Hello,

We rent handling robots to fulfilment warehouses and need a new one: a warehouse robot that collects totes, cartons and shrink-wrapped can packs from fixed shelves and carries them on a comb-shaped tray. We would take 600 a year. Units change site often and get rough treatment, so our own fitters must be able to repair them. It should be a middle-priced machine.

The load is up to 30 kg, loose, and may lie 100 mm off centre sideways. Totes are 600 x 400 mm at the rim and 550 x 350 at the base. Our shelves have six level tines at a pitch of 62.5 mm, each 20 wide and 40 deep, with tops 535 mm above the floor and open at the front. Going in, the robot must pass 10 mm or more below the load; coming out, it must hold it at least 20 mm above the tines.

The field is fenced, indoors, dry and dusty, on concrete with joints and dips up to 5 mm. Its cells are 762 x 610 mm, each with a 30 mm floor code that must be read from up to 40 mm off. Totes keep their heading along the 762 side, and a robot turning in its cell must stay inside it.

We want 1.5 m/s travel, 50 mm/s lifting and 120 degrees a second for turning a load. A stop button on either side must cut the drives in two independent ways, halt a full robot within 1 m, and hold it without power.

It charges by itself at our 48 V, 20 A docks, at either end. Their sprung contacts sit 49.5 and 59 mm above the floor. We need three hours of work per charge, a full charge within an hour, and a battery change within ten minutes. Keep it below 65 kg empty.

We assume you have the usual assembly hall, with outside suppliers for castings, machining, plastics, sheet metal, extrusions, electronics and catalogue drive parts.

Regards

The designer's answer:

**A 600 mm tote in a 610 mm cell**

A 600 x 400 tote has a diagonal of 721 mm, so no tray for it can turn inside a 610 mm cell. The load has to stand still while the base turns beneath it. That makes the tray a turntable with endless rotation, and splits the robot into a long tray and a nearly round base.

The tray is an octagon of 688 x 530, which leaves 37 mm at each end of the cell and 40 mm at each side. The base is about 540 mm across its beads, and its covers turn within about 275 mm of the centre.

**Heights set by the tines**

The tine tops are at 535. With the tray down, its side walls reach 522, 13 mm under the load. A lift of 60 mm brings the vane tops to 565 and their small nubs to 570, so a load rides 30 to 35 mm above the tines. The tray's floor is then at 475, 20 mm below the 40 mm deep tines. This is why the vanes are 90 mm high.

Seven vanes at 62.5 mm pitch leave about 58 mm between roots, or 19 mm each side of a tine. Raised tips at the vane ends stand 9 mm above the nubs and stop a tote from sliding off. The two outer vanes end earlier, at the cut corners. A 550 mm tote base still fits between their tips, but a straight-sided 600 mm box could land on them. The buyer must give the cartons' sizes; if any is that long, the outer tips must go.

**Keeping both drive wheels on the floor**

Two driven wheels on the centreline let the base turn on the spot, and four castors hold it level. If all six were rigid, a drive wheel over a 5 mm dip would hang in the air. One swing arm for both wheels does little better, since the wheel on high ground holds the other up. So each wheel has its own rocker, free on a common cross shaft, with its own spring.

The rocker arm is 157 mm and swings 3 degrees each way, or 8 mm at the wheel. The spring gives 103 N at 239 mm from the pivot, against 155 mm for the wheel: 103 x 239/155 = 159 N. With about 35 N of unsprung weight, each wheel presses with about 195 N. The pivot is only 48 mm above the floor, so drive force changes that load by 48/155 = 0.31 of itself.

Loaded, the robot weighs 85 kg. At 1 m/s² each wheel needs 85/2 x 0.0725 = 3.1 N m. A 200 W servo on a 15:1 gearbox gives 8.6 N m and, at 3000 rpm, 1.52 m/s. The wheel bearings sit inside the hub, 13 mm from the tyre's middle, which keeps their overhang short.

The castors are unsprung, so the tray's height hardly changes with load. They carry 834 - 390 = about 440 N, 92 mm from the middle, and resist 40 N m of tipping. That holds 30 kg level up to about 135 mm off centre.

**One screw, three guides**

The lift carries load, carriage and turntable, about 47 kg or 460 N. A scissor with its arms at 10 degrees would need 460/tan 10° = 2.6 kN, through pins whose play reaches the tray. Three linked screws would resist tipping, but need three sets of bearings for a load that one screw carries easily.

I use one central 16 x 5 ball screw for thrust and three 20 mm shafts for tipping. A load 100 mm off centre gives 29 N m. Even one 80 mm bush could take this, as a couple of about 550 N, against a static rating of 20 kN.

The 200 W lift motor, geared 3:1 by belt, gives about 2000 N. That is four times the need; I accept it to keep the lift and wheel motors in one 60 mm frame size. A ball screw runs back under load, so the motor has a brake: 460 x 0.005/(2π x 3) = 0.12 N m to hold, against 1.3 N m.

**The turntable rides on the lift**

With the turntable below, the lift motor's leads would have to cross an endless joint. With it on top, nothing electrical rotates and no slip ring is needed. A crossed roller bearing on the carriage takes thrust and tipping in 22 mm of height. A 20-tooth pinion drives a 100-tooth ring, module 2.

A 30 kg tote, 100 mm off centre, has an inertia of about 1.6 kg m² and the turntable about 0.35. Reaching 120 degrees a second in half a second takes 1.95 x 4.2 = 8.2 N m; the 50 W drive gives 13.5. A smooth column joins gear and tray through the top deck with a 3 mm gap, at every height.

**Pieces for 600 a year**

The comb is one ABS moulding: its vanes, side walls and skirt would otherwise need many joints. Vanes taper from 4.6 to 3 mm to leave the mould. A 5 mm aluminium plate carries it on ten sleeved screws. One close hole and one slot locate it; the others have 1 mm of room all round, because ABS grows more than aluminium.

The covers are also ABS, 3 mm thick. One side moulding serves both sides and one end moulding both ends, so two tools make four covers.

The chassis is one 4 mm steel blank with eight bends. A cast tub would need a large tool, and a welded frame would need jigs and straightening. Its ends step up to shelves over the castors, with R12 reliefs beside each step. Lift deck, carriage and rockers are laser-cut aluminium plate, milled where bearings, bushes, shafts and gearboxes sit. Gears, wheel axles and cross shaft are C45. Motors, bearings, screw, castors, battery and drives are catalogue parts.

**Power, codes and stops**

A 48 V, 12 Ah battery holds 576 Wh, which allows 192 W on average over three hours. At 20 A it fills in 0.6 h, before any taper. The order must still ask its maker for that charging rate, 1.7 C. Each end has two copper bars, fed inward through an ideal diode, so exposed bars are dead.

The wheel motors stop 30 mm short of the middle, which leaves the turning centre for the floor camera. It sees about 140 mm square.

Each stop button has two contacts. One chain opens the contactor; the other blocks the torque of all four drives and drops the brakes. The wheel brakes give 2 x 4.8/0.0725 = 132 N, or 1.56 m/s² loaded.

**Leads that move**

Only the two wheel motors and the carriage need flexing leads. Each is clipped to an electronics plate and hangs slack beyond its last clip or tie. The looms between front and rear are tied on top of the lift deck, clear of the belt below.

**Building and repairing it**

Castors, contacts, camera and power parts go into the open chassis first, then cross shaft and rockers. The lift is built on its deck at the bench. Guide shafts and screw housing have 0.25 mm of room all round and are tightened only once the carriage has aligned them. The deck then goes down onto the wheel springs. Ring gear, column, electronics and top deck follow, then battery, wheels, covers and tray.

For a battery change, four screws free the rear cover and two free the drawer, and the rear range sensor is unplugged by hand. The battery disconnects itself as it slides out; four more screws hold it to the drawer. The castors still hold the robot up.

**Check against the brief**

- Payload and offset: met on a level floor; 30 kg stays level to about 135 mm. In reversing, castors can swing 28 mm inward, which leaves 440 x 64/294 = 96 mm; the wheel springs take the last 1 N m.
- Shelf: met on a level floor; 13 mm below the load going in, 30 mm above the tines coming out. With castors in a dip, to be tested. Going in, the far wall may then rise 5 x 171/184 = 5 mm, to 8 below the load: the walls must be 2 mm lower, unless the wheel springs prevent it. An off-centre load can then drop the tray by 5 x 258/184 = 7 mm at the outermost tine, to 23 mm above it; vanes of 85 mm would leave only 18 of the 20 needed. With castors swung inward it is 5 x 230/128 = 9 mm, to 21 mm. That leaves 1 mm for lengthways tilt and give in the tray. Both must be worked out and the vanes raised to suit, then tested with it. The side walls reach 12 to 17 mm above the load's base, 5 mm less than they would with the lower vanes.
- Cell: tray and covers met, by 30 mm. Trailing castors reach up to 308 mm from the centre against 305 until they swing round, so the start of a turn is to be tested. A robot that has driven in holds them 241 + 28 + 22.5 = 292 mm behind its centre, so the control must first centre it within 13 mm. They could line up with the cell's side only after 21 degrees of turn, or 258 x 0.365 = 94 mm of rolling, over three times their trail. So the castors stay, and the control turns a robot back only after it has driven on to the next cell; how readily they swing is part of that test.
- Dips: 8 mm of wheel travel for 5 mm, met. Braking in a dip is close to the limit of grip: the wheel then presses with only 115 - 20 = 95 N and needs 66/95 = 0.7. A softer, longer rocker spring must be worked out and is to be tested.
- Floor code: in view up to about 49 mm off centre, even with the code at 45 degrees; reading it there is to be tested.
- Speeds: 50 mm/s and 120 degrees a second met, at 1800 and 2000 of the motors' 3000 rpm. 1.52 m/s holds for new tyres only: 1 mm of wear or squash takes it below 1.5, so the wheel motors must run faster than 3000 rpm.
- Stopping: 1.5²/(2 x 1.56) = 0.72 m plus reaction time; to be tested. Two stop channels: drawn, but both share each button's lead and the control board; that no one fault there defeats both must be worked out. Holding without power: met for wheels, lift and tray. The turn motor's brake holds 0.32 x 100 = 32 N m at the tray. From full speed it stops a loaded tray within 2.1²/(2 x 32/1.95) = 0.13 rad, or 7.7 degrees, plus reaction time; this and its jerk on a loose load are to be tested. With the lift down, a 100 W motor without a brake would have 32 mm free under it, about what a brake takes. The 50 W motor is 100 mm long with its brake and leaves 41 - 29 = 12 mm. The order holds its maker to that length, and to a socket 34 mm from the end, which clears the cross shaft.
- Docks: contact heights met at both ends. The bars lie 7.5 mm behind the covers' noses, so the reach of the dock's contacts is to be tested.
- Running time, charging time and battery change: to be tested.
- Mass: 55 kg of 65, met.
- Dust, rough use and repair on site: to be tested.
- Price: not costed.

There are three weak spots, and I accept only the last. The gap between tray and base closes to about 20 mm and can trap a hand, and the range sensors are no safeguard for people; both rely on the fence. Its gates must cut every robot's drives as they open, by a fail-safe radio stop. For fitters at a live robot, all its drives must run slowly, and only while an enabling switch is held. Both needs are missed. Still to be worked out are the radio receiver and its place in both stop chains, the signals from the buyer's gates, how far a robot runs on when a gate opens or the radio fails, where the enabling switch plugs in, and how the low speed is supervised. The two castors of each pair are only 184 mm apart, so the robot drives straight and turns on the spot rather than taking fast curves.

The model that follows has neither the gate stop nor the enabling switch, and both hold up its release. The test in a dip must confirm the heights of the vanes and side walls before the tray mould is ordered.

design.py (build123d, millimetres) builds the pieces and their assembly, and ends with product, the parts list, where each made piece names the folder of its shop programs. Its other words: bodies: what moves as one, the first standing still; joins: how the copies of a body hold; joints: a tree, each at 0 in the pose drawn; stops: copies that meet at the end of a range; couples: gears, screws, belts and cables; rolls: how it runs on the floor; springs: their two ends; cables: drawn only; order: each copy with the way it comes from, and how far; show: about six seconds of the product at work; along: threaded on before the wire is fixed; carries: the load of its use; yearly: how many are made in a year; spec: the ratings, loads, sizes and flows of such a product; turn: leaves its place by turning; drives: what moves each axis; tools: tool points with their payload; unit: two parts of one bought reducer or screw. Part 1 of 4:

FILE: design.py
import functools
import math

from build123d import *


# A warehouse robot with a comb tray. X is the way of travel and Y the axle; the control panel faces -Y. The tray stands raised.

LOW = (Align.CENTER, Align.CENTER, Align.MIN)
HIGH = (Align.CENTER, Align.CENTER, Align.MAX)
SIDES = (-1, 1)
HALF_TURN = (0, 180)
CLEAR = {2.5: 2.9, 3: 3.4, 4: 4.5, 5: 5.5, 6: 6.6, 8: 9}  # clearance holes, ISO 273
PITCH = {2.5: 0.45, 3: 0.5, 4: 0.7, 5: 0.8, 6: 1, 8: 1.25}
CLINCH = {4: (5.4, 7.9, 2), 5: (6.4, 8.7, 2), 6: (8.7, 11, 4)}  # self-clinching nuts: hole, body, height
STANDOFF_D, BOARD_GAP, BOARD_T = 4.2, 8, 1.6
LEAD_IN, SINK_D = 0.5, 11.2  # chamfers; the countersink of an M5 screw
BRACKET_T, PLATE_T = 2, 5  # aluminium sheet of the brackets; steel plate under the motors


def tan(degrees):
    return math.tan(math.radians(degrees))


def polar(radius, degrees):
    return radius * math.cos(math.radians(degrees)), radius * math.sin(math.radians(degrees))


def circle(diameter, count, first=0):
    return [polar(diameter / 2, first + k * 360 / count) for k in range(count)]


def corners(x, y):
    return [(i * x, j * y) for i in SIDES for j in SIDES]


def moved(points, to, degrees=0):
    c, s = polar(1, degrees)
    return [(to[0] + x * c - y * s, to[1] + x * s + y * c) for x, y in points]


def four_fold(quarter):
    half = quarter + [(-u, v) for u, v in quarter[::-1]]
    return half + [(-u, -v) for u, v in half]


# Tray
TRAY_L, TRAY_W = 688, 530
TRAY_END_W, TRAY_SIDE_L = 260, 486  # the straight ends and sides of the octagon
TRAY_Z, SKIRT_H, TRAY_WALL, TRAY_DRAFT = 404, 71, 4, 1
TRAY_CORNER_R, TRAY_R = 7, TRAY_WALL / 2  # the octagon's corners; inside corners between walls
VANES, VANE_PITCH, VANE_H, VANE_T, VANE_DRAFT, VANE_ROOT_R = 7, 62.5, 90, 3, 0.5, 1
TIP_H, TIP_L, TIP_LAND = 14, 10, 3
NUB_X, NUB_H, NUB_L = 150, 5, 16
FENCE_H, FENCE_T, FENCE_TOP, FENCE_BEVEL = 107, 26, 12, 30
FENCE_POCKET, FENCE_POCKET_PITCH, FENCE_POCKET_DEPTH = 15, 114, 24
FENCE_POCKET_R, FENCE_POCKET_ROOT_R = 2.5, 1.5
FENCE_HOLE, FENCE_HOLE_X, FENCE_HOLE_DOWN = 5, (165, 205), 34
SPRUE_D, SPRUE_FOOT, SPRUE_TRIM, SPRUE_LEFT = 8, 6.5, 10, 3.5  # the sprue under the middle is drilled off
TRAY_SCREWS = [(x, s * 2.5 * VANE_PITCH) for x in (-180, 0, 180) for s in SIDES] + corners(120, VANE_PITCH / 2)
TRAY_SLEEVE, TRAY_SLEEVE_FLANGE, TRAY_HOLE = 10, (16, 1), 12  # one close hole and one slot locate the tray; the rest let it shrink and grow
TRAY_PLATE_L, TRAY_PLATE_W, TRAY_PLATE_T, TRAY_DOWEL_HOLE = 420, 350, 5, 4.2
TRAY_PLATE_Z = TRAY_Z + SKIRT_H - TRAY_WALL - TRAY_PLATE_T

# Covers
COVER_T, COVER_TOP, COVER_LIP, LIP_DRAFT = 3, 323, 24, 0.7
COVER_R, WELL_R = COVER_T / 2, 0.5  # inside corners between walls, and beside the screws' heads
SEAM_X, SEAM_Y, SEAM_GAP = 180, 196, 0.4
HEM_Z, ARCH_Z, ARCH_X, FENDER_Z = 55, 96, 116, 58
SIDE_Y, WAIST_Z, SIDE_TOP_Y = 268, 180, 226
END_X, END_EDGE_X, END_EDGE_Y = 268, 256, 94
SHOULDER_X, SHOULDER_Y, SHOULDER_OUT, SHOULDER_BLEND = 225, 157, 13, 14
SHOULDER_Z, SHOULDER_PEAK_Z, SHOULDER_END_Z, SHOULDER_SEAM_Z = 232, 250, 222, 178
NOSE_HEM_Z, NOSE_HEM_Y = 74, 122
POCKET_X, POCKET_W, POCKET_H, POCKET_Y, POCKET_Z = 253, 68, 88, 44, 250  # the two pockets in each end
BEAD_H, ARCH_BEAD_W, POCKET_BEAD_W = 2.5, 8, 4  # raised edges round the wheel arches, and above and below the pockets
END_SCREWS = [(s * 66, 283) for s in SIDES] + [(s * 60, 102) for s in SIDES]
WINDOW_W, WINDOW_H, WINDOW_R, WINDOW_X, WINDOW_Z, WINDOW_T = 86, 36, 13, 263, 128, 3

# Control panel
PANEL_Y, PANEL_Z, PANEL_TILT = 220, 249, 12
PANEL_W, PANEL_H = 204, 88
RECESS_W, RECESS_H = 212, 104
PANEL_OPENING, PANEL_BRACKET_T = (166, 82), 3
PANEL_SCREWS = corners(93, 30)
DISPLAY_VIEW, DISPLAY_SCREWS, DISPLAY_GAP = (77, 28), corners(46.5, 27.5), 8  # a 20 x 4 character module
STOP_AT, STOP_HOLE = (68, -7), 16.2
BUTTONS, LAMPS = [(-71, 33), (-71, -33), (70, 22)], [(-70, 6), (-70, -6)]
PANEL = Plane(origin=(0, -PANEL_Y, PANEL_Z), x_dir=(1, 0, 0), z_dir=(0, *polar(1, 180 - PANEL_TILT)))

# Wheels and castors; places along the axle count outward from the middle
WHEEL_D, WHEEL_W, WHEEL_FACE, RIM_D = 145, 40, 258, 114
AXLE_Z = WHEEL_D / 2
WHEEL_ARCH_R = 83
WEB_FROM, WEB_TO, HUB_BORE = 236, 250, 20
WHEEL_WASHER_D, WHEEL_WASHER_T = 44, 3
CASTOR_X, CASTOR_Y, CASTOR_D, CASTOR_W, CASTOR_H, CASTOR_TRAIL = 241, 92, 45, 18, 65, 28

# Chassis
TUB_T, TUB_Z, TUB_X, TUB_Y, TUB_TOP = 4, 25, 187, 165, 154
TUB_SIDE_X, TUB_END_Y, TUB_FLANGE_Y, TUB_NOSE_X = 160, 118, 198, 254
TUB_FLOOR, TUB_FLAT_X, TUB_FLAT_Y = TUB_Z + TUB_T, TUB_X - 2 * TUB_T, TUB_Y - 2 * TUB_T
NOSE_TIP_Y = 100
RELIEF_R = 12  # round reliefs beside each step, where the castors' load enters the floor
RELIEFS = corners(TUB_FLAT_X, TUB_END_Y + RELIEF_R)
TUB_IN = TUB_Y - TUB_T
SLACK_HOLE = 7.5  # for M6, where bent pieces meet
MOTOR_WAY_W, MOTOR_WAY_Y, MOTOR_WAY_Z = 84, TUB_FLAT_Y - 12, 128
EDGE_BREAK = 0.3  # on the cut edges that a hand meets, which are drawn square
DECK_SCREW_X, DECK_SCREW_Y = (-140, -45, 45, 140), 182
CHARGE_WAY, GROMMET_HOLE = (48, 47), 12  # y and z, in the step under each end

# The battery's drawer slides out over the rear castors, in two grooved rails; its ears stop on the rails' ends
DRAWER_T, DRAWER_Z, DRAWER_TOE, DRAWER_Y, DRAWER_PLAY = 4, 82, -54, 157, 0.5
EAR_W, DRAWER_HOLE, GRIP_HOLE, GRIP_Y = 14, 6, 24, 52
RAIL_L, RAIL_W, RAIL_Z, RAIL_H, RAIL_FLARE = 124, 16, 65, 27, 3
RAIL_X, RAIL_SCREWS = RAIL_L / 2 - TUB_FLAT_X, [(s * 30, RAIL_Z + 8) for s in SIDES]
DRAWER_SCREWS = [(s * (DRAWER_Y - EAR_W / 2), RAIL_Z + 6.5) for s in SIDES]

# Rockers and wheel drives. Each rocker turns freely on the cross shaft in two bushes of its own, so that each wheel follows the floor on its own spring.
# The shaft lies low and far ahead: a wheel's load of about 195 N changes by only 0.31 of its pull
ROCKER_IN, ROCKER_T, ROCKER_R, ROCKER_SWING = 180, 20, 36, 3
ROCKER_MID = ROCKER_IN + ROCKER_T / 2
PIVOT_X, PIVOT_Z, PIVOT_BOSS = 155, 48, 16
ROCKER_L, ROCKER_TILT = math.hypot(PIVOT_X, AXLE_Z - PIVOT_Z), math.degrees(math.atan2(PIVOT_Z - AXLE_Z, PIVOT_X))
PIVOT_D, PIVOT_END_D, PIVOT_ROOT_R, PIVOT_SPACER_L = 20, 15, 0.8, 12
PIVOT_BUSH_D, PIVOT_BUSH_L, PIVOT_BUSH_FLANGE = 23, 11.5, (30, 1.5)
ROCKER_BUSH_D, ROCKER_BUSH_L, ROCKER_BUSH_FLANGE, ROCKER_BUSH_T = 17, 9, 23, 1  # ISO 3547 flanged bush, running dry: seat H7, journal f7
ROCKER_HUB_L, ROCKER_SPOT_D, ROCKER_FLOAT = 19, 26, 0.3  # the hub is faced to length; the end washer seats on the shaft and leaves the rocker free
PIVOT_SHOULDER, ROCKER_HUB_END = ROCKER_IN - ROCKER_BUSH_T, ROCKER_IN + ROCKER_HUB_L
TAIL_X, TAIL_H = -97, 16
SPRING_X, SPRING_D, SPRING_WIRE, SPRING_COILS, SPRING_FREE, SEAT_T, SEAT_PEG = -84, 24, 2.5, 6, 85, 2, 6
SPRING_Z = AXLE_Z + TAIL_H / 2 + SEAT_T
SPRING_L = TUB_TOP - SEAT_T - SPRING_Z
BUMPER_ARM, BUMPER_D, BUMPER_SLOT = 95, 14, 15  # a pin in a slot ends the travel both ways
GEARBOX_FACE, GEARBOX_D, GEARBOX_L, GEARBOX_SPIGOT, GEARBOX_SCREWS = 192, 60, 62, 40, circle(52, 4, 45)  # 60 mm planetary flange
GEARBOX_SHAFT_L, GEARBOX_THREAD = 30, 12
SERVO_W, SERVO_L, SERVO_SHAFT, SERVO_SPIGOT, SERVO_SCREWS = 60, 100, 14, 50, circle(70, 4, 45)  # 60 mm servo flange
WHEEL_PLUG = 90
CARRIER_FLANGE, CARRIER_FLANGE_T, CARRIER_D = 66, 6, 43
WHEEL_BEARING, WHEEL_BEARING_AT = (25, 37, 7), 218  # a pair of 6805
AXLE_FROM, AXLE_D, AXLE_KEY = GEARBOX_FACE + 6, 28, (6, 6, 12)

# Lift
LIFT_RANGE = (-62, 2)
DECK_T, DECK_X, DECK_Y = 8, 198, 212
DECK_TOP = TUB_TOP + DECK_T
DECK_PADS = [(209, 163), (171, 197), (140, 222), (99, 244)]  # the deck's corners stand just behind the covers, and take a kick
DECK_SCREWS = [(x, s * DECK_SCREW_Y) for x in DECK_SCREW_X for s in SIDES]
GUIDE_D, GUIDE_R, GUIDE_SEAT, GUIDE_ANGLES = 20, 135, 3, (60, 180, 300)
GUIDES = [polar(GUIDE_R, a) for a in GUIDE_ANGLES]
BUSH_D, BUSH_L, BUSH_FLANGE, BUSH_FLANGE_T, BUSH_PILOT, BUSH_SCREWS = 32, 80, 54, 8, 8, circle(43, 4, 45)  # long plain linear bush with a set-in flange, 20 mm
CARRIAGE_Z, CARRIAGE_T, CARRIAGE_R, CARRIAGE_ARM = 246, 12, 105, 64
CARRIAGE_TOP = CARRIAGE_Z + CARRIAGE_T
PILOT_FIT, FLOAT = 0.05, 0.5  # the carriage locates bushes and nut; shafts and screw housing float in the deck until the carriage is on, and are then tightened from below
SCREW_D, SCREW_LEAD, SCREW_Z, SCREW_L, SCREW_JOURNAL, SCREW_END = 16, 5, 166, 130, 28, 17.5
SCREW_END_D, SCREW_KEY, SCREW_KEY_AT, SCREW_END_THREAD = 10, (3, 3, 12), -36.5, 11
SCREW_KEY_FLOOR = SCREW_END_D / 2 - 1.8  # DIN 6885, 3 x 3
NUT_D, NUT_L, NUT_FLANGE, NUT_FLANGE_T = 28, 50, 48, 10  # ball nut, DIN 69051
NUT_SCREWS = [polar(19, a) for a in (0, 45, 135, 180, 225, 315)]
SCREW_BEARING = (12, 28, 8)  # a pair of 7001
HOUSING_D, HOUSING_FLANGE, HOUSING_SCREWS, CAP_T = 38, 72, circle(58, 4, 45), 4
BELT_PITCH, BELT_TEETH, BELT_W, BELT_Z, BELT_CENTRES = 5, 100, 9, 131.5, 146.53  # HTD 5M
MOTOR_TEETH, PULLEY_FACE, PULLEY_HUB_L, MOTOR_HUB = 20, 11, 8, 28
SCREW_TEETH, SCREW_FACE, SCREW_HUB_L, SCREW_HUB = 60, 13, 5, 25  # without flanges, so that it slides up into the belt
LIFT_ANGLE, LIFT_MOTOR_L = -28, 125
LIFT_AT = polar(BELT_CENTRES, LIFT_ANGLE)
LIFT_PLATE_LUGS, BELT_SLIDE = [(-26, 44), (48, -20), (-4, -44)], 4  # the motor slides this far each way, on screws that are reached from above
LIFT_PLUG_AT = (0, SERVO_W / 2 + 8)
LIMIT_ANGLE, LIMIT_R, LIMIT_T, LIMIT_SCREWS = -120, 122, 3, [(138, s * 8) for s in SIDES]
LIMIT_Z = [CARRIAGE_Z + CARRIAGE_T / 2 + rise for rise in (0, sum(LIFT_RANGE))]
PROXIMITY_L, PROXIMITY_GAP = 30, 1
TOP_Z, TOP_T, TOP_GAP = 316, 3, 3

# Turntable
SLEW_BORE, SLEW_D, SLEW_H, SLEW_TRACK, SLEW_SEAT = 80, 165, 22, 124, 2  # crossed roller bearing 80 x 165 x 22
SLEW_INNER_SCREWS, SLEW_OUTER_SCREWS, SLEW_SINK = circle(97, 10), circle(148, 10), 5.4
SLEW_RELIEF, SLEW_POCKET = 130, SLEW_D + 0.1
SLEW_Z = CARRIAGE_TOP - SLEW_SEAT
MODULE, RING_TEETH, PINION_TEETH, BACKLASH = 2, 100, 20, 0.1  # the teeth run in grease
GEAR_Z, GEAR_T, GEAR_BORE, GEAR_RECESS = SLEW_Z + SLEW_H + 1, 12, 60, 2
PINION_HUB, PINION_HUB_L, PINION_T, PINION_BORE = 22, 11, 14, 10
TURN_ANGLE = 18
TURN_AT = polar(MODULE * (RING_TEETH + PINION_TEETH) / 2, TURN_ANGLE)
TURN_GEARBOX_D, TURN_GEARBOX_L, TURN_SERVO_W, TURN_SERVO_L, TURN_SPIGOT, TURN_SCREWS = 42, 55, 40, 100, 26, circle(34, 4, 45)  # 40 mm planetary flange
TURN_PLATE_SLOTS = corners(12, 32)
INDEX_R, INDEX_ANGLE = 91, -140
COLUMN_D, COLUMN_BORE, COLUMN_PILOT = 140, 116, 139
COLUMN_Z = GEAR_Z + GEAR_T - GEAR_RECESS
COLUMN_L = TRAY_PLATE_Z - COLUMN_Z
COLUMN_SCREWS, COLUMN_DOWELS = circle(128, 6, 30), circle(128, 2)

# Electrics
BATTERY_L, BATTERY_W, BATTERY_H, BATTERY_SCREWS = 170, 284, 62, corners(60, 118)
BATTERY_X, BATTERY_Z = DRAWER_TOE - BATTERY_L / 2, DRAWER_Z + DRAWER_T
BATTERY_PLUG, BATTERY_PLUG_Z = (10, 30, 12), 138
SOCKET_AT, SOCKET_SIZE, SOCKET_SCREWS = (-39, -118), (28, 40, 26), [(0, s * 26) for s in SIDES]  # the battery plugs in as its drawer comes home
CAMERA_Z, CAMERA_OPENING, CAMERA_OPENING_R = 86, 92, 5  # it sees 140 x 140 of the floor
CAMERA_LEG_X, CAMERA_FEET, CAMERA_SCREWS = -49, [(-63, s * 16) for s in SIDES], [(0, s * 12) for s in SIDES]
LIGHT_W, LIGHT_HOLES = 54, corners(22, 22)
LENS_D, PANE_GAP, SHADE_D = 14, 7, 22  # the pane lies just under the lens, and a foam ring shuts out dust and the lamps' glare
POWER_AT, POWER_SIZE, POWER_HOLES = (93, -73), (88, 150), corners(39, 70)
POWER_PLUGS = {"battery": (-26, -58), "contactor": (-14, 18), "converter": (-34, 58), "charge": (-18, 60), "precharge": (-38, 4)}
DRIVE_PLUGS = [(34, y) for y in (-42, -14, 14, 42)]
CONTACTOR_AT, CONTACTOR_SCREWS, CONTACTOR_H = (66, 38), [(0, s * 24) for s in SIDES], 45
DIODES_AT, DIODES_SCREWS, DIODES_PLUGS = (66, 108), [(0, s * 31) for s in SIDES], {"rear": (10, 14), "out": (-10, -14)}
CONVERTER_AT, CONVERTER_SCREWS = (-135, 85), [(0, s * 42) for s in SIDES]
RESISTOR_AT, RESISTOR_SIZE, RESISTOR_SCREWS = (152, 105), (16, 50, 16), [(0, s * 31) for s in SIDES]
WALL_X, WALL_Y, WALL_FOOT, WALL_FLANGE = 194, 126, 174, 218  # the upright electronics plates
WALL_FEET, WALL_TOPS = [(181, s * 110) for s in SIDES], [(208, s * 100) for s in SIDES]
DRIVE_Y, DRIVE_Z, DRIVE_SIZE, DRIVE_EARS = (-90, -30, 30, 90), 242, (54, 84, 24), [(0, s * 48) for s in SIDES]
CONTROL_AT, CONTROL_SIZE, CONTROL_HOLES = (-60, 226), (116, 92), corners(53, 41)
CONTROL_PLUGS = {"supply": (-37, -37), "contactor": (-20, -37), "light": (-4, -37), "front sensor": (13, -37), "rear sensor": (33, -37),
                 "computer": (-48, 0), "battery": (-48, 18), "left stop": (-39, 37), "right stop": (-24, 37), "drives": (-7, 37), "panel": (11, 37), "keys": (30, 37),
                 "top limit": (48, 22), "low limit": (48, 4), "index": (48, -14)}
COMPUTER_AT, COMPUTER_SIZE, COMPUTER_EARS = (66, 244), (96, 96, 26), corners(36, 54)
DRIVE_SOCKET = (14, -DRIVE_SIZE[1] / 2 - 4, 14)
CLIP_HOLE, CLIP_REACH = 4.8, DRIVE_SOCKET[2]  # cable clips, which keep the flexing leads' pull off their plugs
MOTOR_CLIPS, INDEX_CLIP = [(y + DRIVE_SOCKET[0], 176) for y in DRIVE_Y], (96, 186)
TIE_HOLE, TIE_REACH, LOOM_Y = 6.5, 7.5, 154  # tie mounts; front and rear are joined by two looms on top of the lift deck, clear of the belt
FLOOR_TIES = {(112, 78): 135, (-110, 100): 45}  # each with the heading of its leads
DECK_TIES = {**{(x, -LOOM_Y): 0 for x in (140, 40, -60, -165)}, **{(x, LOOM_Y): 0 for x in (5, -70)}, (-70, 105): 130, (-160, 143): 0}
BATTERY_TIE, WHEEL_TIE, CHARGE_TIES = (36, POWER_AT[1] + POWER_PLUGS["battery"][1]), (140, 112), [(s * 50, 104) for s in SIDES]
PLATE_TIES = [(y, 174) for y in (112, 20, -100)]
LEAD_WINDOWS = {(-42, 72): (32, 32), (34, 126): (24, 32), (2, -108): (36, 28)}  # in the lift deck
ANTENNAS = [(-165, s * 175) for s in SIDES]
RANGE_SIZE, RANGE_SCREWS, RANGE_THREAD = (64, 30, 20), [(s * 27, 0) for s in SIDES], 7
BLOCK_FROM, BLOCK_TO, BLOCK_W, BLOCK_H, BLOCK_R, BLOCK_SCREWS = 226, 259, 92, 20, 6, [(235, s * 22) for s in SIDES]
BLOCK_PILOT, CONTACT_PILOT, CONTACT_PILOT_DEPTH = 3.3, 2.3, 10
CONTACT_T, CONTACT_H, CONTACT_Z, CONTACT_SCREW_X = 1.5, 6.5, (49.5, 59), 242  # the two bright bars under each end


# Sketches that several pieces use

def section(points):
    """A turned piece's half section, as (radius, z)."""
    with BuildSketch(Plane.XZ) as half:
        Polygon(*points, align=None)
    return half.sketch


def bent(plane, path, thickness, radius):
    """The edge of a bent sheet whose middle follows path."""
    path = [Vector(p) for p in path]
    ways = [(b - a).normalized() for a, b in zip(path, path[1:])]
    pairs = list(zip(ways[:1] + ways, ways + ways[-1:]))
    mitres = [Vector(-a.Y - b.Y, a.X + b.X) * (thickness / 2 / (1 + a.dot(b))) for a, b in pairs]
    with BuildSketch(plane) as edge:
        Polygon(*[p - m for p, m in zip(path, mitres)], *[p + m for p, m in zip(path, mitres)][::-1], align=None)
        for p, m, (a, b) in list(zip(path, mitres, pairs))[1:-1]:
            inward = m if a.cross(b).Z > 0 else -m
            fillet(edge.vertices().sort_by_distance(p + inward)[0], radius)
            fillet(edge.vertices().sort_by_distance(p - inward)[0], radius + thickness)
    return edge.sketch


def rounds(points, diameter, plane=Plane.XY):
    with BuildSketch(plane) as holes:
        with Locations(*points):
            Circle(diameter / 2)
    return holes.sketch


def drill(points, diameter, plane=Plane.XY, depth=None):
    """Holes in the piece being built: through it, or depth deep behind plane."""
    extrude(rounds(points, diameter, plane), amount=-depth if depth else 700, both=not depth, mode=Mode.SUBTRACT)


def teeth(count, plane):
    """An involute spur gear of 20 degrees, with a tooth on +x."""
    pitch = MODULE * count / 2
    base, tip, root = pitch * polar(1, 20)[0], pitch + MODULE, pitch - 1.25 * MODULE
    involute = lambda r: math.tan(math.acos(base / r)) - math.acos(base / r)
    half = lambda r: math.degrees((math.pi * MODULE / 2 - BACKLASH) / (2 * pitch) + involute(pitch) - involute(max(r, base)))
    start, step = max(base, root), 360 / count
    flank = (start, (start + tip) / 2, tip)
    edges = []
    for k in range(count):
        for s in SIDES:
            edges.append(Edge.make_three_point_arc(*[polar(r, k * step + s * half(r)) for r in flank]))
            if start > root:
                edges.append(Edge.make_line(*[polar(r, k * step + s * half(start)) for r in (root, start)]))
        edges.append(Edge.make_line(*[polar(tip, k * step + s * half(tip)) for s in SIDES]))
        edges.append(Edge.make_line(polar(root, k * step + half(start)), polar(root, (k + 1) * step - half(start))))
    return plane * Face(Wire(edges))


def level(z):
    return Plane.XY.offset(z)


def face_at(body, point):
    return min(body.faces(), key=lambda face: face.distance_to(point))


# Tray: one moulding, z = 0 at its lower edge

def vane_reach(y):
    corner = max(abs(y) + VANE_T + 2 * VANE_ROOT_R - TRAY_END_W / 2, 0) * (TRAY_L - TRAY_SIDE_L) / (TRAY_W - TRAY_END_W)
    return TRAY_L / 2 - corner - 3.5


@functools.cache
def vane(reach):
    lean = VANE_H * tan(TRAY_DRAFT)
    half = [(reach, -1), (reach - lean, VANE_H + TIP_H), (reach - lean - TIP_LAND, VANE_H + TIP_H), (reach - lean - TIP_L, VANE_H),
            (NUB_X + NUB_L / 2, VANE_H), (NUB_X + NUB_L / 5, VANE_H + NUB_H), (NUB_X - NUB_L / 5, VANE_H + NUB_H), (NUB_X - NUB_L / 2, VANE_H)]
    root, tip = VANE_T / 2 + VANE_H * tan(VANE_DRAFT), VANE_T / 2 - (TIP_H + 1) * tan(VANE_DRAFT)
    flank = [(2 * VANE_T - 1, -2), (2 * VANE_T - 1, 0), (root, 0), (tip, VANE_H + TIP_H + 1)]
    with BuildPart() as blade:
        with BuildSketch(Plane.XZ):
            Polygon(*half, *[(-u, v) for u, v in half[::-1]], align=None)
        extrude(amount=2 * VANE_T, both=True)
        with BuildSketch(Plane.YZ) as end:
            Polygon(*flank, *[(-u, v) for u, v in flank[::-1]], align=None)
            fillet(end.vertices().sort_by_distance((0, 0))[:2], VANE_ROOT_R)
        extrude(amount=reach + 1, both=True, mode=Mode.INTERSECT)
    return blade.part


FENCE_OUT = TRAY_W / 2 - SKIRT_H * tan(TRAY_DRAFT) - 0.6
FENCE_IN = FENCE_OUT - FENCE_T


def fence_pockets(wall):
    with BuildPart() as pockets:
        with BuildSketch(level(FENCE_H - FENCE_POCKET_DEPTH - wall)):
            with Locations((0, FENCE_IN + 3)):
                with GridLocations(FENCE_POCKET_PITCH, 0, 4, 1):
                    RectangleRounded(FENCE_POCKET + 2 * wall, FENCE_POCKET + 2 * wall, FENCE_POCKET_R + wall)
        extrude(amount=FENCE_POCKET_DEPTH + wall + 1, taper=-TRAY_DRAFT)
        fillet(pockets.edges().group_by(Axis.Z)[0], TRAY_R + wall)
    return pockets.part


@functools.cache
def fence(wall):
    """The side wall on +y, standing on z = 0; with wall, the room in it."""
    low, top, brow = -1 - 2 * wall, FENCE_H - wall, FENCE_H - FENCE_BEVEL - wall / 6
    out, inn, x = FENCE_OUT - wall, FENCE_IN + wall, TRAY_SIDE_L / 2 - 2 - wall
    crest = top - 0.2 if wall else top + 0.2
    lean = lambda z: z * tan(TRAY_DRAFT)
    with BuildPart() as block:
        with BuildSketch(Plane.YZ) as end:
            Polygon((inn + lean(low), low), (out - lean(low), low), (out - lean(top), top), (out - lean(top) - FENCE_TOP + 1.7 * wall, top), (inn + lean(brow), brow), align=None)
            fillet([v for v in end.vertices() if 0 < v.Y < crest], 4)
        extrude(amount=x + 1, both=True)
        with BuildSketch(Plane.XZ) as side:
            Polygon((-x, low - 1), (x, low - 1), (x - 2 * lean(top), crest), (2 * lean(top) - x, crest), align=None)
            fillet(side.vertices().group_by(Axis.Y)[-1], 9 - wall)
        extrude(amount=-TRAY_W, mode=Mode.INTERSECT)
        if wall:  # along the top and down both ends
            fillet(block.faces().sort_by(Axis.Z)[-1].edges().filter_by(Axis.X), TRAY_R)
        add(fence_pockets(wall), mode=Mode.SUBTRACT)
        if wall:
            fillet(block.edges(Select.NEW), FENCE_POCKET_ROOT_R)
    return block.part


def pan(wall, height):
    with BuildPart() as block:
        for z in (0, height):
            inset = wall + z * tan(TRAY_DRAFT)
            with BuildSketch(level(z)) as plan:
                Polygon(*four_fold([(TRAY_L / 2 - inset, TRAY_END_W / 2 - inset / 3), (TRAY_SIDE_L / 2 - inset / 2, TRAY_W / 2 - inset)]), align=None)
                fillet(plan.vertices(), TRAY_CORNER_R + wall / 2 - inset)
        loft(ruled=True)
    return block.part


FENCES = [Location((0, 0, SKIRT_H), (0, 0, a)) for a in HALF_TURN]
FENCE_HOLES = [(s * x, SKIRT_H + FENCE_H - FENCE_HOLE_DOWN) for x in FENCE_HOLE_X for s in SIDES]


@functools.cache
def tray_skin():
    with BuildPart() as skin:
        Box(TRAY_L + 10, TRAY_W + 10, SKIRT_H, align=LOW)
        with Locations(*FENCES):
            add(fence(0))
        fillet(face_at(skin, (0, 0, SKIRT_H)).inner_wires().edges(), TRAY_R)
        add(pan(0, SKIRT_H + FENCE_H + 1), mode=Mode.INTERSECT)
        for k in range(VANES):
            y = (k - (VANES - 1) / 2) * VANE_PITCH
            with Locations((0, y, SKIRT_H)):
                add(vane(vane_reach(y)))
    return skin.part


@functools.cache
def tray_room():
    with BuildPart() as room:
        add(pan(TRAY_WALL, SKIRT_H - TRAY_WALL))
        fillet(room.edges().group_by(Axis.Z)[-1], TRAY_R)
        with Locations(*FENCES):
            add(fence(TRAY_WALL - 0.5))
        Cone(SPRUE_FOOT / 2, SPRUE_D / 2, SKIRT_H - TRAY_WALL, align=LOW, mode=Mode.SUBTRACT)
        *loose, first, second = sorted(TRAY_SCREWS, key=lambda at: at[1] == -VANE_PITCH / 2)
        with BuildSketch(level(SKIRT_H)):
            with Locations(*loose):
                Circle(TRAY_HOLE / 2)
            with Locations(first):
                Circle(TRAY_SLEEVE / 2 + 0.15)
            with Locations(second):
                SlotOverall(TRAY_HOLE, TRAY_SLEEVE + 0.3)
        extrude(amount=-TRAY_WALL - 1, taper=-TRAY_DRAFT)
    return room.part


SPRUE_END = SKIRT_H - TRAY_WALL - SPRUE_LEFT


def make_tray():
    with BuildPart() as tray:
        add(tray_skin())
        add(tray_room(), mode=Mode.SUBTRACT)
        revolve(section([(0, -1), (SPRUE_TRIM / 2, -1), (SPRUE_TRIM / 2, SPRUE_END), (0, SPRUE_END + 0.3 * SPRUE_TRIM)]), axis=Axis.Z, mode=Mode.SUBTRACT)
        for plane in (Plane.XZ, Plane.XZ.rotated((0, 0, 180))):
            drill(FENCE_HOLES, FENCE_HOLE, plane.offset(FENCE_OUT), 2 * TRAY_WALL)
    return tray.part


def make_tray_plate():
    with BuildPart() as plate:
        with BuildSketch():
            RectangleRounded(TRAY_PLATE_L, TRAY_PLATE_W, 20)
            Circle(COLUMN_BORE / 2 - 6, mode=Mode.SUBTRACT)
            with Locations(*corners(140, 98)):
                RectangleRounded(96, 72, 14, mode=Mode.SUBTRACT)
            with Locations(COLUMN_DOWELS[1]):  # the second dowel only clocks the plate
                SlotOverall(6.5, 4.3, mode=Mode.SUBTRACT)
        extrude(amount=TRAY_PLATE_T)
        drill(TRAY_SCREWS, CLINCH[5][0])
        drill(COLUMN_DOWELS[:1], TRAY_DOWEL_HOLE)
        with Locations(*[(x, y, TRAY_PLATE_T) for x, y in COLUMN_SCREWS]):
            CounterSinkHole(CLEAR[5] / 2, SINK_D / 2, counter_sink_angle=90)
    return plate.part


# Covers: the side cover on -y and the end cover on +x, each drawn out of its mould that way

def side_plan(z, crown, wall):
    """The side's outline at height z: an arc through both seams."""
    radius = (SEAM_X ** 2 + (crown - SEAM_Y) ** 2) / (2 * (crown - SEAM_Y))
    x = SEAM_X + 6
    y = radius - crown - math.sqrt((radius - wall) ** 2 - x * x)
    with BuildSketch(level(z)) as plan:
        with BuildLine():
            ThreePointArc((-x, y), (0, wall - crown), (x, y))
            Polyline((x, y), (x, -140), (-x, -140), (-x, y))
        make_face()
    return plan.sketch


def arch_bead(wall):
    with BuildPart() as bead:
        extrude(rounds([(0, AXLE_Z)], 2 * (WHEEL_ARCH_R + ARCH_BEAD_W - wall), Plane.XZ.offset(SIDE_Y + 4)), amount=-35, taper=-3)
        extrude(side_plan(HEM_Z - 20, SIDE_Y + BEAD_H, wall), amount=WAIST_Z, dir=(0, 0, 1), mode=Mode.INTERSECT)
    return bead.part


@functools.cache
def side_body(wall):
    """The side's skin, run on past its edges; with wall, the room behind it."""
    with BuildPart() as body:
        extrude(side_plan(HEM_Z - 20, SIDE_Y, wall), amount=WAIST_Z - HEM_Z + 20, dir=(0, 0, 1))
        add(arch_bead(wall))
        beside_bead = (0, wall - SIDE_Y - BEAD_H, AXLE_Z) if wall else (0, -SIDE_Y, WAIST_Z - 5)
        fillet(face_at(body, beside_bead).edges().filter_by(GeomType.BSPLINE), COVER_R)
        loft([side_plan(WAIST_Z, SIDE_Y, wall), side_plan(COVER_TOP + 3, SIDE_TOP_Y, wall)], ruled=True)
        split(bisect_by=Plane(origin=(0, -SIDE_TOP_Y, COVER_TOP - wall), z_dir=(0, -tan(LIP_DRAFT), 1)), keep=Keep.BOTTOM)
        fillet(body.faces().sort_by(Axis.Z)[-1].edges().sort_by(Axis.Y)[0], COVER_R + COVER_T - wall)
        with BuildSketch(PANEL.offset(-BRACKET_T - wall)):
            RectangleRounded(RECESS_W + 2 * wall, RECESS_H + 2 * wall, 6 + wall)
        with BuildSketch(Plane.XZ.offset(SIDE_Y + 10)):
            with Locations((0, PANEL_Z)):
                RectangleRounded(RECESS_W + 10 + 2 * wall, RECESS_H + 20 + 2 * wall, 9 + wall)
        loft(ruled=True, mode=Mode.SUBTRACT)
        fillet(face_at(body, PANEL.origin).edges(), COVER_R + wall)
        fillet(face_at(body, (ARCH_X + 20, -SIDE_TOP_Y, PANEL_Z)).inner_wires().edges(), COVER_R + COVER_T - wall)
    return body.part


@functools.cache
def side_hollow():
    """All that the core forms: the room, the openings and what lies beyond the edges."""
    on_floor = lambda u, v: (u, PANEL.from_local_coords((u, v, -BRACKET_T - COVER_T / 2)).Z)
    with BuildPart() as hollow:
        with BuildSketch(Plane.XZ.offset(130)) as beyond:
            with Locations((0, 0)):
                Rectangle(2 * SIDE_Y, COVER_TOP + 30, align=(Align.CENTER, Align.MIN))
            x = SEAM_X - SEAM_GAP
            half = [(WHEEL_ARCH_R - 4, FENDER_Z), (ARCH_X, ARCH_Z), (x, HEM_Z), (x, COVER_TOP + 10)]
            Polygon(*half, *[(-u, v) for u, v in half[::-1]], align=None, mode=Mode.SUBTRACT)
            fillet([v for v in beyond.vertices() if abs(abs(v.X) - ARCH_X) < 0.1], 25)
            with Locations((0, AXLE_Z)):
                Circle(WHEEL_ARCH_R)
            fillet([v for v in beyond.vertices() if abs(abs(v.X) - WHEEL_ARCH_R) < 4], 4)
            with Locations(on_floor(0, 0)):
                RectangleRounded(*PANEL_OPENING, 4)
            with Locations(*[on_floor(u, v) for u, v in PANEL_SCREWS]):
                Circle(3.5)
        extrude(amount=SIDE_Y - 120)
        add(side_body(COVER_T))
        with BuildSketch(level(COVER_TOP - 10)):  # the top is open inside the lip
            with BuildLine():
                x, y = SEAM_X - COVER_LIP, COVER_LIP - SEAM_Y - 7
                ThreePointArc((-x, y), (0, COVER_LIP - SIDE_TOP_Y), (x, y))
                Polyline((x, y), (SEAM_X + 3, -SEAM_Y + 4), (SEAM_X + 3, -135), (-SEAM_X - 3, -135), (-SEAM_X - 3, -SEAM_Y + 4), (-x, y))
            make_face()
        extrude(amount=25, dir=(0, 0, 1))
    return hollow.part


def make_side_cover():
    with BuildPart() as cover:
        add(side_body(0))
        add(side_hollow(), mode=Mode.SUBTRACT)
    return cover.part


def end_plan(z, wall):
    facet = Vector(SEAM_X - END_EDGE_X, SEAM_Y - END_EDGE_Y).normalized()
    run_out = Vector(SEAM_X, SEAM_Y) + facet * 30
    with BuildSketch(level(z)) as plan:
        with BuildLine():
            ThreePointArc((END_EDGE_X, -END_EDGE_Y), (END_X, 0), (END_EDGE_X, END_EDGE_Y))
            Polyline((END_EDGE_X, END_EDGE_Y), run_out, (110, run_out.Y + 5), (110, -run_out.Y - 5), (run_out.X, -run_out.Y), (END_EDGE_X, -END_EDGE_Y))
        make_face()
        fillet([v for v in plan.vertices() if abs(v.X - END_EDGE_X) < 0.1], COVER_LIP + 4)
        if wall:
            offset(amount=-wall)
    return plan.sketch


@functools.cache
def shoulder(wall):
    """The swelling over the castor on +y, whose top falls away to the end and to the seam."""
    edge, seam, nose = Vector(END_EDGE_X, END_EDGE_Y), Vector(SEAM_X, SEAM_Y), Vector(SHOULDER_X, SHOULDER_Y)
    along = (seam - edge).normalized()
    out, up = Vector(along.Y, -along.X), Vector(0, 0, 1)
    first, last = edge + along * 12, seam - along * 5
    peak, brow = nose - out * SHOULDER_OUT + up * SHOULDER_PEAK_Z, nose + up * SHOULDER_Z
    with BuildPart() as body:
        with BuildSketch(level(HEM_Z - 20)) as plan:
            Polygon(first + (first - nose) * 0.25, nose, last + (last - nose) * 0.4, nose - out * 60, align=None)
            fillet(plan.vertices().sort_by_distance(nose)[0], 40)
            if wall:
                offset(amount=-wall)
        extrude(amount=SHOULDER_PEAK_Z)
        for corner in (first + up * SHOULDER_END_Z, last + up * SHOULDER_SEAM_Z):
            normal = (brow - peak).cross(corner - peak).normalized()
            normal *= math.copysign(1, normal.Z)
            split(bisect_by=Plane(origin=peak - normal * wall, z_dir=normal), keep=Keep.BOTTOM)
        fillet([e for e in body.edges() if e.bounding_box().min.Z > HEM_Z and (e @ 0.5 - edge).dot(out) > -SHOULDER_OUT], SHOULDER_BLEND - wall)
    return body.part


def pocket_beads():
    with BuildPart() as beads:
        with BuildSketch(Plane.YZ.offset(END_X + 4)):
            with Locations(*moved(corners(POCKET_Y, POCKET_H / 2 + POCKET_BEAD_W / 2), (0, POCKET_Z))):
                SlotOverall(POCKET_W - 8, POCKET_BEAD_W + 1)
        extrude(amount=-15, taper=-3)
        extrude(end_plan(WAIST_Z, -BEAD_H), amount=COVER_TOP - WAIST_Z, dir=(0, 0, 1), mode=Mode.INTERSECT)
    return beads.part


@functools.cache
def end_body(wall):
    """The end's skin, run on past its edges; with wall, the room behind it."""
    nose, margin = (END_X - wall, 0, WAIST_Z), COVER_R + wall
    with BuildPart() as body:
        extrude(end_plan(HEM_Z - 20, wall), amount=COVER_TOP, dir=(0, 0, 1))
        add([shoulder(wall), shoulder(wall).mirror(Plane.XZ)])
        fillet([e for e in body.edges(Select.NEW) if e.center().Z > HEM_Z], COVER_R + wall)
        if not wall:
            add(pocket_beads())
            fillet(face_at(body, nose).inner_wires().edges(), COVER_R / 2)
        split(bisect_by=Plane(origin=(END_X, 0, COVER_TOP - wall), z_dir=(tan(LIP_DRAFT), 0, 1)), keep=Keep.BOTTOM)
        fillet([e for e in body.faces().sort_by(Axis.Z)[-1].edges() if e.center().X > SEAM_X], COVER_R + COVER_T - wall)
        with BuildSketch(Plane.YZ.offset(POCKET_X - wall)):
            with Locations(*[(s * POCKET_Y, POCKET_Z) for s in SIDES]):
                RectangleRounded(POCKET_W + 2 * wall, POCKET_H + 2 * wall, 6 + wall)
            with Locations(*END_SCREWS[2:]):
                Circle(4.5 + wall)
        extrude(amount=END_X - POCKET_X + 5, taper=-3, mode=Mode.SUBTRACT)
        with BuildSketch(Plane.YZ.offset(WINDOW_X - wall)):
            with Locations((0, WINDOW_Z)):
                RectangleRounded(WINDOW_W + 2 * margin, WINDOW_H + 2 * margin, WINDOW_R + margin)
        extrude(amount=END_X - WINDOW_X + 5, taper=-3, mode=Mode.SUBTRACT)
        fillet([e for s in SIDES for e in face_at(body, (POCKET_X - wall, s * POCKET_Y, POCKET_Z)).edges()], COVER_R + wall)
        if wall:  # the roots of pockets, wells and window seat
            fillet(face_at(body, nose).inner_wires().edges(), COVER_R)
        else:
            fillet(face_at(body, (WINDOW_X, 0, WINDOW_Z)).edges(), COVER_R)
            fillet([e for at in END_SCREWS[2:] for e in face_at(body, (POCKET_X, *at)).edges()], WELL_R)
    return body.part


@functools.cache
def end_hollow():
    """All that the core forms: the room, the openings and what lies beyond the edges."""
    with BuildPart() as hollow:
        with BuildSketch(Plane.YZ.offset(100)) as beyond:
            Rectangle(2 * SIDE_Y, COVER_TOP + 30, align=(Align.CENTER, Align.MIN))
            half = [(NOSE_HEM_Y, NOSE_HEM_Z), (NOSE_HEM_Y + 24, HEM_Z), (SIDE_Y - 10, HEM_Z), (SIDE_Y - 10, COVER_TOP + 10)]
            Polygon(*half, *[(-u, v) for u, v in half[::-1]], align=None, mode=Mode.SUBTRACT)
            fillet([v for v in beyond.vertices() if abs(v.X) < SEAM_Y], 15)
            with Locations((0, WINDOW_Z)):
                RectangleRounded(WINDOW_W - 12, WINDOW_H - 12, WINDOW_R - 6)
            with Locations(*END_SCREWS):
                Circle(2.5)
        extrude(amount=END_X - 90)
        add(end_body(COVER_T))
        extrude(end_plan(COVER_TOP - 10, COVER_LIP), amount=25, dir=(0, 0, 1))  # the top is open inside the lip
        with Locations((SEAM_X + SEAM_GAP, 0, 0)):
            Box(SEAM_X - 95, 2 * SIDE_Y - 4, COVER_TOP + 25, align=(Align.MAX, Align.CENTER, Align.MIN))
    return hollow.part


def make_end_cover():
    with BuildPart() as cover:
        add(end_body(0))
        add(end_hollow(), mode=Mode.SUBTRACT)
    return cover.part


def make_sensor_window():
    with BuildPart() as pane:
        with BuildSketch():
            RectangleRounded(WINDOW_W, WINDOW_H, WINDOW_R)
        extrude(amount=WINDOW_T)
    return pane.part


def make_service_panel():
    with BuildPart() as panel:
        with BuildSketch():
            RectangleRounded(PANEL_W, PANEL_H, 5)
        extrude(amount=-BRACKET_T)
        drill(PANEL_SCREWS, CLEAR[5])
        drill([STOP_AT], STOP_HOLE)
    return panel.part


def make_control_panel():
    with BuildPart() as panel:
        add(make_service_panel())
        with BuildSketch():
            RectangleRounded(*DISPLAY_VIEW, 1)
        extrude(amount=-BRACKET_T, mode=Mode.SUBTRACT)
        drill(DISPLAY_SCREWS, CLEAR[2.5])
        drill(BUTTONS, 8.2)
        drill(LAMPS, 6.2)
    return panel.part


PANEL_BACK = PANEL.offset(-BRACKET_T - COVER_T)  # where the bracket meets the cover
PANEL_FEET = [(x, -DECK_SCREW_Y) for x in DECK_SCREW_X[1:3]]


def make_panel_bracket():
    t = PANEL_BRACKET_T
    top, foot = PANEL_BACK.from_local_coords((0, RECESS_H / 2, -t / 2)), DECK_TOP + t / 2
    with BuildPart() as bracket:
        extrude(bent(Plane.YZ, [(top.Y, top.Z), (top.Y - (top.Z - foot) * tan(PANEL_TILT), foot), (12 - DECK_SCREW_Y, foot)], t, t), amount=RECESS_W / 2 - 1, both=True)
        with BuildSketch(PANEL_BACK):
            RectangleRounded(*PANEL_OPENING, 4)
        extrude(amount=-t, mode=Mode.SUBTRACT)
        drill(PANEL_SCREWS, CLINCH[5][0], PANEL_BACK, t)
        drill(PANEL_FEET, SLACK_HOLE, level(DECK_TOP + t), t)
    return bracket.part


# Chassis and brackets

CASTORS = corners(CASTOR_X, CASTOR_Y)
BUMPER = moved([(ROCKER_L - BUMPER_ARM, 0)], (0, AXLE_Z), ROCKER_TILT)
NOSE_TOP = CASTOR_H + TUB_T
NOSE_SCREWS = [p for a in HALF_TURN for p in moved(BLOCK_SCREWS, (0, 0), a)]
BATTERY_FEET = moved(BATTERY_SCREWS, (BATTERY_X, 0))
RAIL_FEET = moved(RAIL_SCREWS, (RAIL_X, 0))
FLOOR_FEET = moved(CONTACTOR_SCREWS, CONTACTOR_AT) + moved(DIODES_SCREWS, DIODES_AT)
FLOOR_THREADS = CAMERA_FEET + FLOOR_FEET
POWER_POSTS = moved(POWER_HOLES, POWER_AT)


def make_chassis():
    t, flat_x, flat_y, mid = TUB_T, TUB_FLAT_X, TUB_FLAT_Y, TUB_Z + TUB_T / 2
    side = [(flat_y - 10, mid), (TUB_Y - t / 2, mid), (TUB_Y - t / 2, TUB_TOP - t / 2), (TUB_FLANGE_Y, TUB_TOP - t / 2)]
    nose = [(flat_x - 10, mid), (TUB_X - t / 2, mid), (TUB_X - t / 2, NOSE_TOP - t / 2), (TUB_NOSE_X, NOSE_TOP - t / 2)]  # each end steps up to a shelf on two castors
    with BuildPart() as tub:
        with BuildSketch(level(TUB_Z)):
            Rectangle(2 * flat_x, 2 * flat_y)
            RectangleRounded(CAMERA_OPENING, CAMERA_OPENING, CAMERA_OPENING_R, mode=Mode.SUBTRACT)
        extrude(amount=t)
        for s in SIDES:
            extrude(bent(Plane.YZ, [(s * u, v) for u, v in side], t, t), amount=flat_x, both=True)
            extrude(bent(Plane.XZ, [(s * u, v) for u, v in nose], t, t), amount=TUB_END_Y, both=True)
        for z, corner, cut in ((NOSE_TOP, (TUB_NOSE_X, TUB_END_Y), TUB_END_Y - NOSE_TIP_Y), (TUB_TOP, (flat_x, TUB_FLANGE_Y), flat_x - TUB_SIDE_X)):
            with BuildSketch(level(z)):  # the corners of shelves and flanges follow the covers
                with Locations(*corners(*corner)):
                    RegularPolygon(cut, 4)
            extrude(amount=-t, mode=Mode.SUBTRACT)
        for s in SIDES:  # ways for the wheel motors and the springs, right through the bends
            with BuildSketch(Plane.XZ.offset(s * MOTOR_WAY_Y)):
                with Locations((0, MOTOR_WAY_Z)):
                    RectangleRounded(MOTOR_WAY_W, MOTOR_WAY_Z, 10, align=(Align.CENTER, Align.MAX))
                with Locations((SPRING_X, TUB_TOP - 18)):
                    RectangleRounded(SPRING_D + 8, 40, 5, align=(Align.CENTER, Align.MIN))
            extrude(amount=s * 60, mode=Mode.SUBTRACT)
        drill(RELIEFS, 2 * RELIEF_R, level(TUB_FLOOR), t)
        drill(CASTORS, CLEAR[8])
        drill(NOSE_SCREWS, 5)
        drill([CHARGE_WAY], GROMMET_HOLE, Plane.YZ)
        drill(FLOOR_THREADS, 4)
        drill(POWER_POSTS, STANDOFF_D)
        drill(FLOOR_TIES, TIE_HOLE)
        drill(DECK_SCREWS, CLINCH[6][0])
        drill([(PIVOT_X, PIVOT_Z)], PIVOT_BUSH_D, Plane.XZ)
        drill(BUMPER, 8.2, Plane.XZ)
        drill(RAIL_FEET, CLEAR[5], Plane.XZ)
        drill([WHEEL_TIE], TIE_HOLE, Plane.XZ)
        drill(CHARGE_TIES, TIE_HOLE, Plane.XZ.offset(-TUB_IN), t)
    return tub.part


def make_camera_bracket():
    t = BRACKET_T
    path = [(CAMERA_LEG_X - 22, TUB_FLOOR + t / 2), (CAMERA_LEG_X, TUB_FLOOR + t / 2), (CAMERA_LEG_X, CAMERA_Z - t / 2), (LIGHT_W / 2 + 2, CAMERA_Z - t / 2)]
    with BuildPart() as bracket:
        extrude(bent(Plane.XZ, path, t, t), amount=LIGHT_W / 2 + 1, both=True)
        drill([(0, 0)], LENS_D + 2)
        drill(CAMERA_SCREWS, CLEAR[3])
        drill(LIGHT_HOLES, STANDOFF_D)
        drill(CAMERA_FEET, CLEAR[4])
    return bracket.part


def make_camera_window():
    with BuildPart() as pane:
        with BuildSketch():
            RectangleRounded(LIGHT_W, LIGHT_W, 3)
        extrude(amount=WINDOW_T)
        drill(LIGHT_HOLES, CLEAR[3])
    return pane.part


END_FACE = Plane.YZ.offset(POCKET_X - COVER_T)  # where the end cover is screwed on
UPSTAND_Y, UPSTAND_TOP = END_SCREWS[3][0] + 10, WINDOW_Z + 20

def sensor_holes():
    """In the upstand that carries a range sensor and the foot of an end cover."""
    with BuildSketch(Plane.YZ) as opening:
        with Locations((0, WINDOW_Z)):
            RectangleRounded(42, 20, 4)
    extrude(opening.sketch, amount=POCKET_X, both=True, mode=Mode.SUBTRACT)
    drill(moved(RANGE_SCREWS, (0, WINDOW_Z)), CLEAR[3], Plane.YZ)
    drill(END_SCREWS[2:], CLINCH[4][0], Plane.YZ)


def make_sensor_bracket():
    t, x = BRACKET_T, POCKET_X - COVER_T - BRACKET_T / 2
    with BuildPart() as bracket:
        extrude(bent(Plane.XZ, [(BLOCK_FROM, NOSE_TOP + t / 2), (x, NOSE_TOP + t / 2), (x, UPSTAND_TOP)], t, t), amount=UPSTAND_Y, both=True)
        sensor_holes()
        drill(BLOCK_SCREWS, 5)
    return bracket.part


def make_battery_drawer():
    t, mid, ear, back = DRAWER_T, DRAWER_Z + DRAWER_T / 2, -TUB_FLAT_X - DRAWER_T / 2, COVER_T - POCKET_X + DRAWER_T / 2
    root, tail = ear + 3 * t, DRAWER_Y - EAR_W - t
    half = [(DRAWER_TOE, DRAWER_Y - 4), (DRAWER_TOE - 12, DRAWER_Y), (root, DRAWER_Y), (root, tail), (BATTERY_X - BATTERY_L / 2 + t, tail), (back + 3 * t, UPSTAND_Y)]
    with BuildPart() as drawer:
        with BuildSketch(level(DRAWER_Z)):
            Polygon(*half, *[(u, -v) for u, v in half[::-1]], align=None)
        extrude(amount=t)
        for y, _ in DRAWER_SCREWS:
            extrude(bent(Plane.XZ.offset(y), [(root, mid), (ear, mid), (ear, RAIL_Z - 2)], t, t), amount=EAR_W / 2, both=True)
        extrude(bent(Plane.XZ, [(back + 3 * t, mid), (back, mid), (back, UPSTAND_TOP)], t, t), amount=UPSTAND_Y, both=True)
        sensor_holes()
        drill([(s * GRIP_Y, WINDOW_Z) for s in SIDES], GRIP_HOLE, Plane.YZ)
        drill(DRAWER_SCREWS, DRAWER_HOLE, Plane.YZ)
        drill(BATTERY_FEET, CLEAR[5])
    return drawer.part


GROOVE_W, GROOVE_DEPTH = DRAWER_T + 2 * DRAWER_PLAY, DRAWER_Y + DRAWER_PLAY - TUB_IN + RAIL_W
RAIL_FACE = Plane.XZ.offset(RAIL_W)  # y = 0 lies on the chassis's wall
RAIL_END_HOLE, RAIL_THREAD, RAIL_DRILL = (DRAWER_SCREWS[1][0] - TUB_IN, DRAWER_SCREWS[1][1]), 12, 15
GROOVE = moved(four_fold([(RAIL_L / 2 + 1, GROOVE_W / 2 + RAIL_FLARE + 1), (RAIL_L / 2 - RAIL_FLARE, GROOVE_W / 2)]), (0, DRAWER_Z + GROOVE_W / 2))


def make_drawer_rail():
    """Alike at both ends, so that it serves either side."""
    with BuildPart() as rail:
        with Locations((0, 0, RAIL_Z)):
            Box(RAIL_L, RAIL_W, RAIL_H, align=(Align.CENTER, Align.MAX, Align.MIN))
        with BuildSketch(RAIL_FACE):
            Polygon(*GROOVE, align=None)
        extrude(amount=-GROOVE_DEPTH, mode=Mode.SUBTRACT)
        drill(RAIL_SCREWS, 5, Plane.XZ)
        for s in SIDES:
            drill([RAIL_END_HOLE], 5, Plane.YZ.offset(s * RAIL_L / 2), s * RAIL_THREAD)
            drill([RAIL_END_HOLE], 4.2, Plane.YZ.offset(s * RAIL_L / 2), s * RAIL_DRILL)
    return rail.part


def make_contact_block():
    with BuildPart() as block:
        with BuildSketch(level(CASTOR_H)) as plan:
            with Locations((BLOCK_FROM, 0)):
                Rectangle(BLOCK_TO - BLOCK_FROM, BLOCK_W, align=(Align.MIN, Align.CENTER))
            fillet(plan.vertices().group_by(Axis.X)[-1], BLOCK_R)
        extrude(amount=-BLOCK_H)
        drill(BLOCK_SCREWS, BLOCK_PILOT)
        for s in SIDES:
            drill([(CONTACT_SCREW_X, z) for z in CONTACT_Z], CONTACT_PILOT, Plane.XZ.offset(s * BLOCK_W / 2), s * CONTACT_PILOT_DEPTH)
    return block.part


def make_charge_contact():
    x, y = BLOCK_TO + CONTACT_T / 2, (BLOCK_W + CONTACT_T) / 2
    with BuildPart() as bar:
        extrude(bent(Plane.XY, [(CONTACT_SCREW_X - 6, -y), (x, -y), (x, y), (CONTACT_SCREW_X - 6, y)], CONTACT_T, BLOCK_R), amount=CONTACT_H / 2, both=True)
        drill([(CONTACT_SCREW_X, 0)], 3.2, Plane.XZ)
    return bar.part


WALL_FACE = Plane.YZ.offset(WALL_X)
DRIVE_SCREWS = [p for y in DRIVE_Y for p in moved(DRIVE_EARS, (y, DRIVE_Z))]
# the rear plate is drawn like the front one, and then turned half round
COMPUTER_SCREWS = moved(COMPUTER_EARS, (-COMPUTER_AT[0], COMPUTER_AT[1]))
CONTROL_POSTS = moved(CONTROL_HOLES, (-CONTROL_AT[0], CONTROL_AT[1]))
PLATE_TIE_HOLES = [(-y, z) for y, z in PLATE_TIES]


def electronics_plate():
    t, x = BRACKET_T, WALL_X - BRACKET_T / 2
    with BuildPart() as plate:
        extrude(bent(Plane.XZ, [(WALL_FOOT, DECK_TOP + t / 2), (x, DECK_TOP + t / 2), (x, TOP_Z - t / 2), (WALL_FLANGE, TOP_Z - t / 2)], t, t), amount=WALL_Y, both=True)
        drill(WALL_FEET, CLEAR[5])
        drill(WALL_TOPS, CLINCH[5][0])
    return plate.part


def make_drive_plate():
    with BuildPart() as plate:
        add(electronics_plate())
        drill(DRIVE_SCREWS, CLINCH[4][0], WALL_FACE)
        drill(MOTOR_CLIPS, CLIP_HOLE, WALL_FACE)
    return plate.part


def make_computer_plate():
    with BuildPart() as plate:
        add(electronics_plate())
        drill(COMPUTER_SCREWS, CLINCH[4][0], WALL_FACE)
        drill(CONTROL_POSTS, STANDOFF_D, WALL_FACE)
        drill([INDEX_CLIP], CLIP_HOLE, WALL_FACE)
        drill(PLATE_TIE_HOLES, TIE_HOLE, WALL_FACE)
    return plate.part


TOP_SCREWS = [p for a in HALF_TURN for p in moved(WALL_TOPS, (0, 0), a)]


def make_top_deck():
    t, tab_x, tab_y = TOP_T, POCKET_X - COVER_T, POCKET_Y + POCKET_W / 2 + 2
    quarter = [(tab_x - 2 * t, tab_y), (tab_x - 14, END_EDGE_Y + 14), (SEAM_X - 6, SEAM_Y - 6), (SEAM_X / 2, SIDE_TOP_Y - 13), (SEAM_X / 6, SIDE_TOP_Y - 7)]
    tab = [(tab_x - 16, TOP_Z + t / 2), (tab_x - t / 2, TOP_Z + t / 2), (tab_x - t / 2, END_SCREWS[0][1] - 10)]
    with BuildPart() as deck:
        with BuildSketch(level(TOP_Z)):
            Polygon(*four_fold(quarter), align=None)
        extrude(amount=t)
        for s in SIDES:
            extrude(bent(Plane.XZ, [(s * u, v) for u, v in tab], t, t), amount=tab_y, both=True)
        drill([(0, 0)], COLUMN_D + 2 * TOP_GAP)
        drill(GUIDES, CLEAR[8])
        drill(TOP_SCREWS, 7)
        drill(END_SCREWS[:2], CLINCH[4][0], Plane.YZ)
    return deck.part


def make_limit_bracket():
    t = LIMIT_T
    with BuildPart() as bracket:
        extrude(bent(Plane.XZ, [(LIMIT_R + 25, DECK_TOP + t / 2), (LIMIT_R - t / 2, DECK_TOP + t / 2), (LIMIT_R - t / 2, LIMIT_Z[0] + 14)], t, t), amount=16, both=True)
        drill(LIMIT_SCREWS, CLEAR[5])
        drill([(0, z) for z in LIMIT_Z], 8, Plane.YZ)  # M8 x 1
    return bracket.part


# Wheel drive: z runs outward along the axle from the robot's middle

PIVOT = (PIVOT_X, PIVOT_Z - AXLE_Z)
BUMPER_TRAVEL = 2 * BUMPER_ARM * polar(1, ROCKER_SWING)[1]
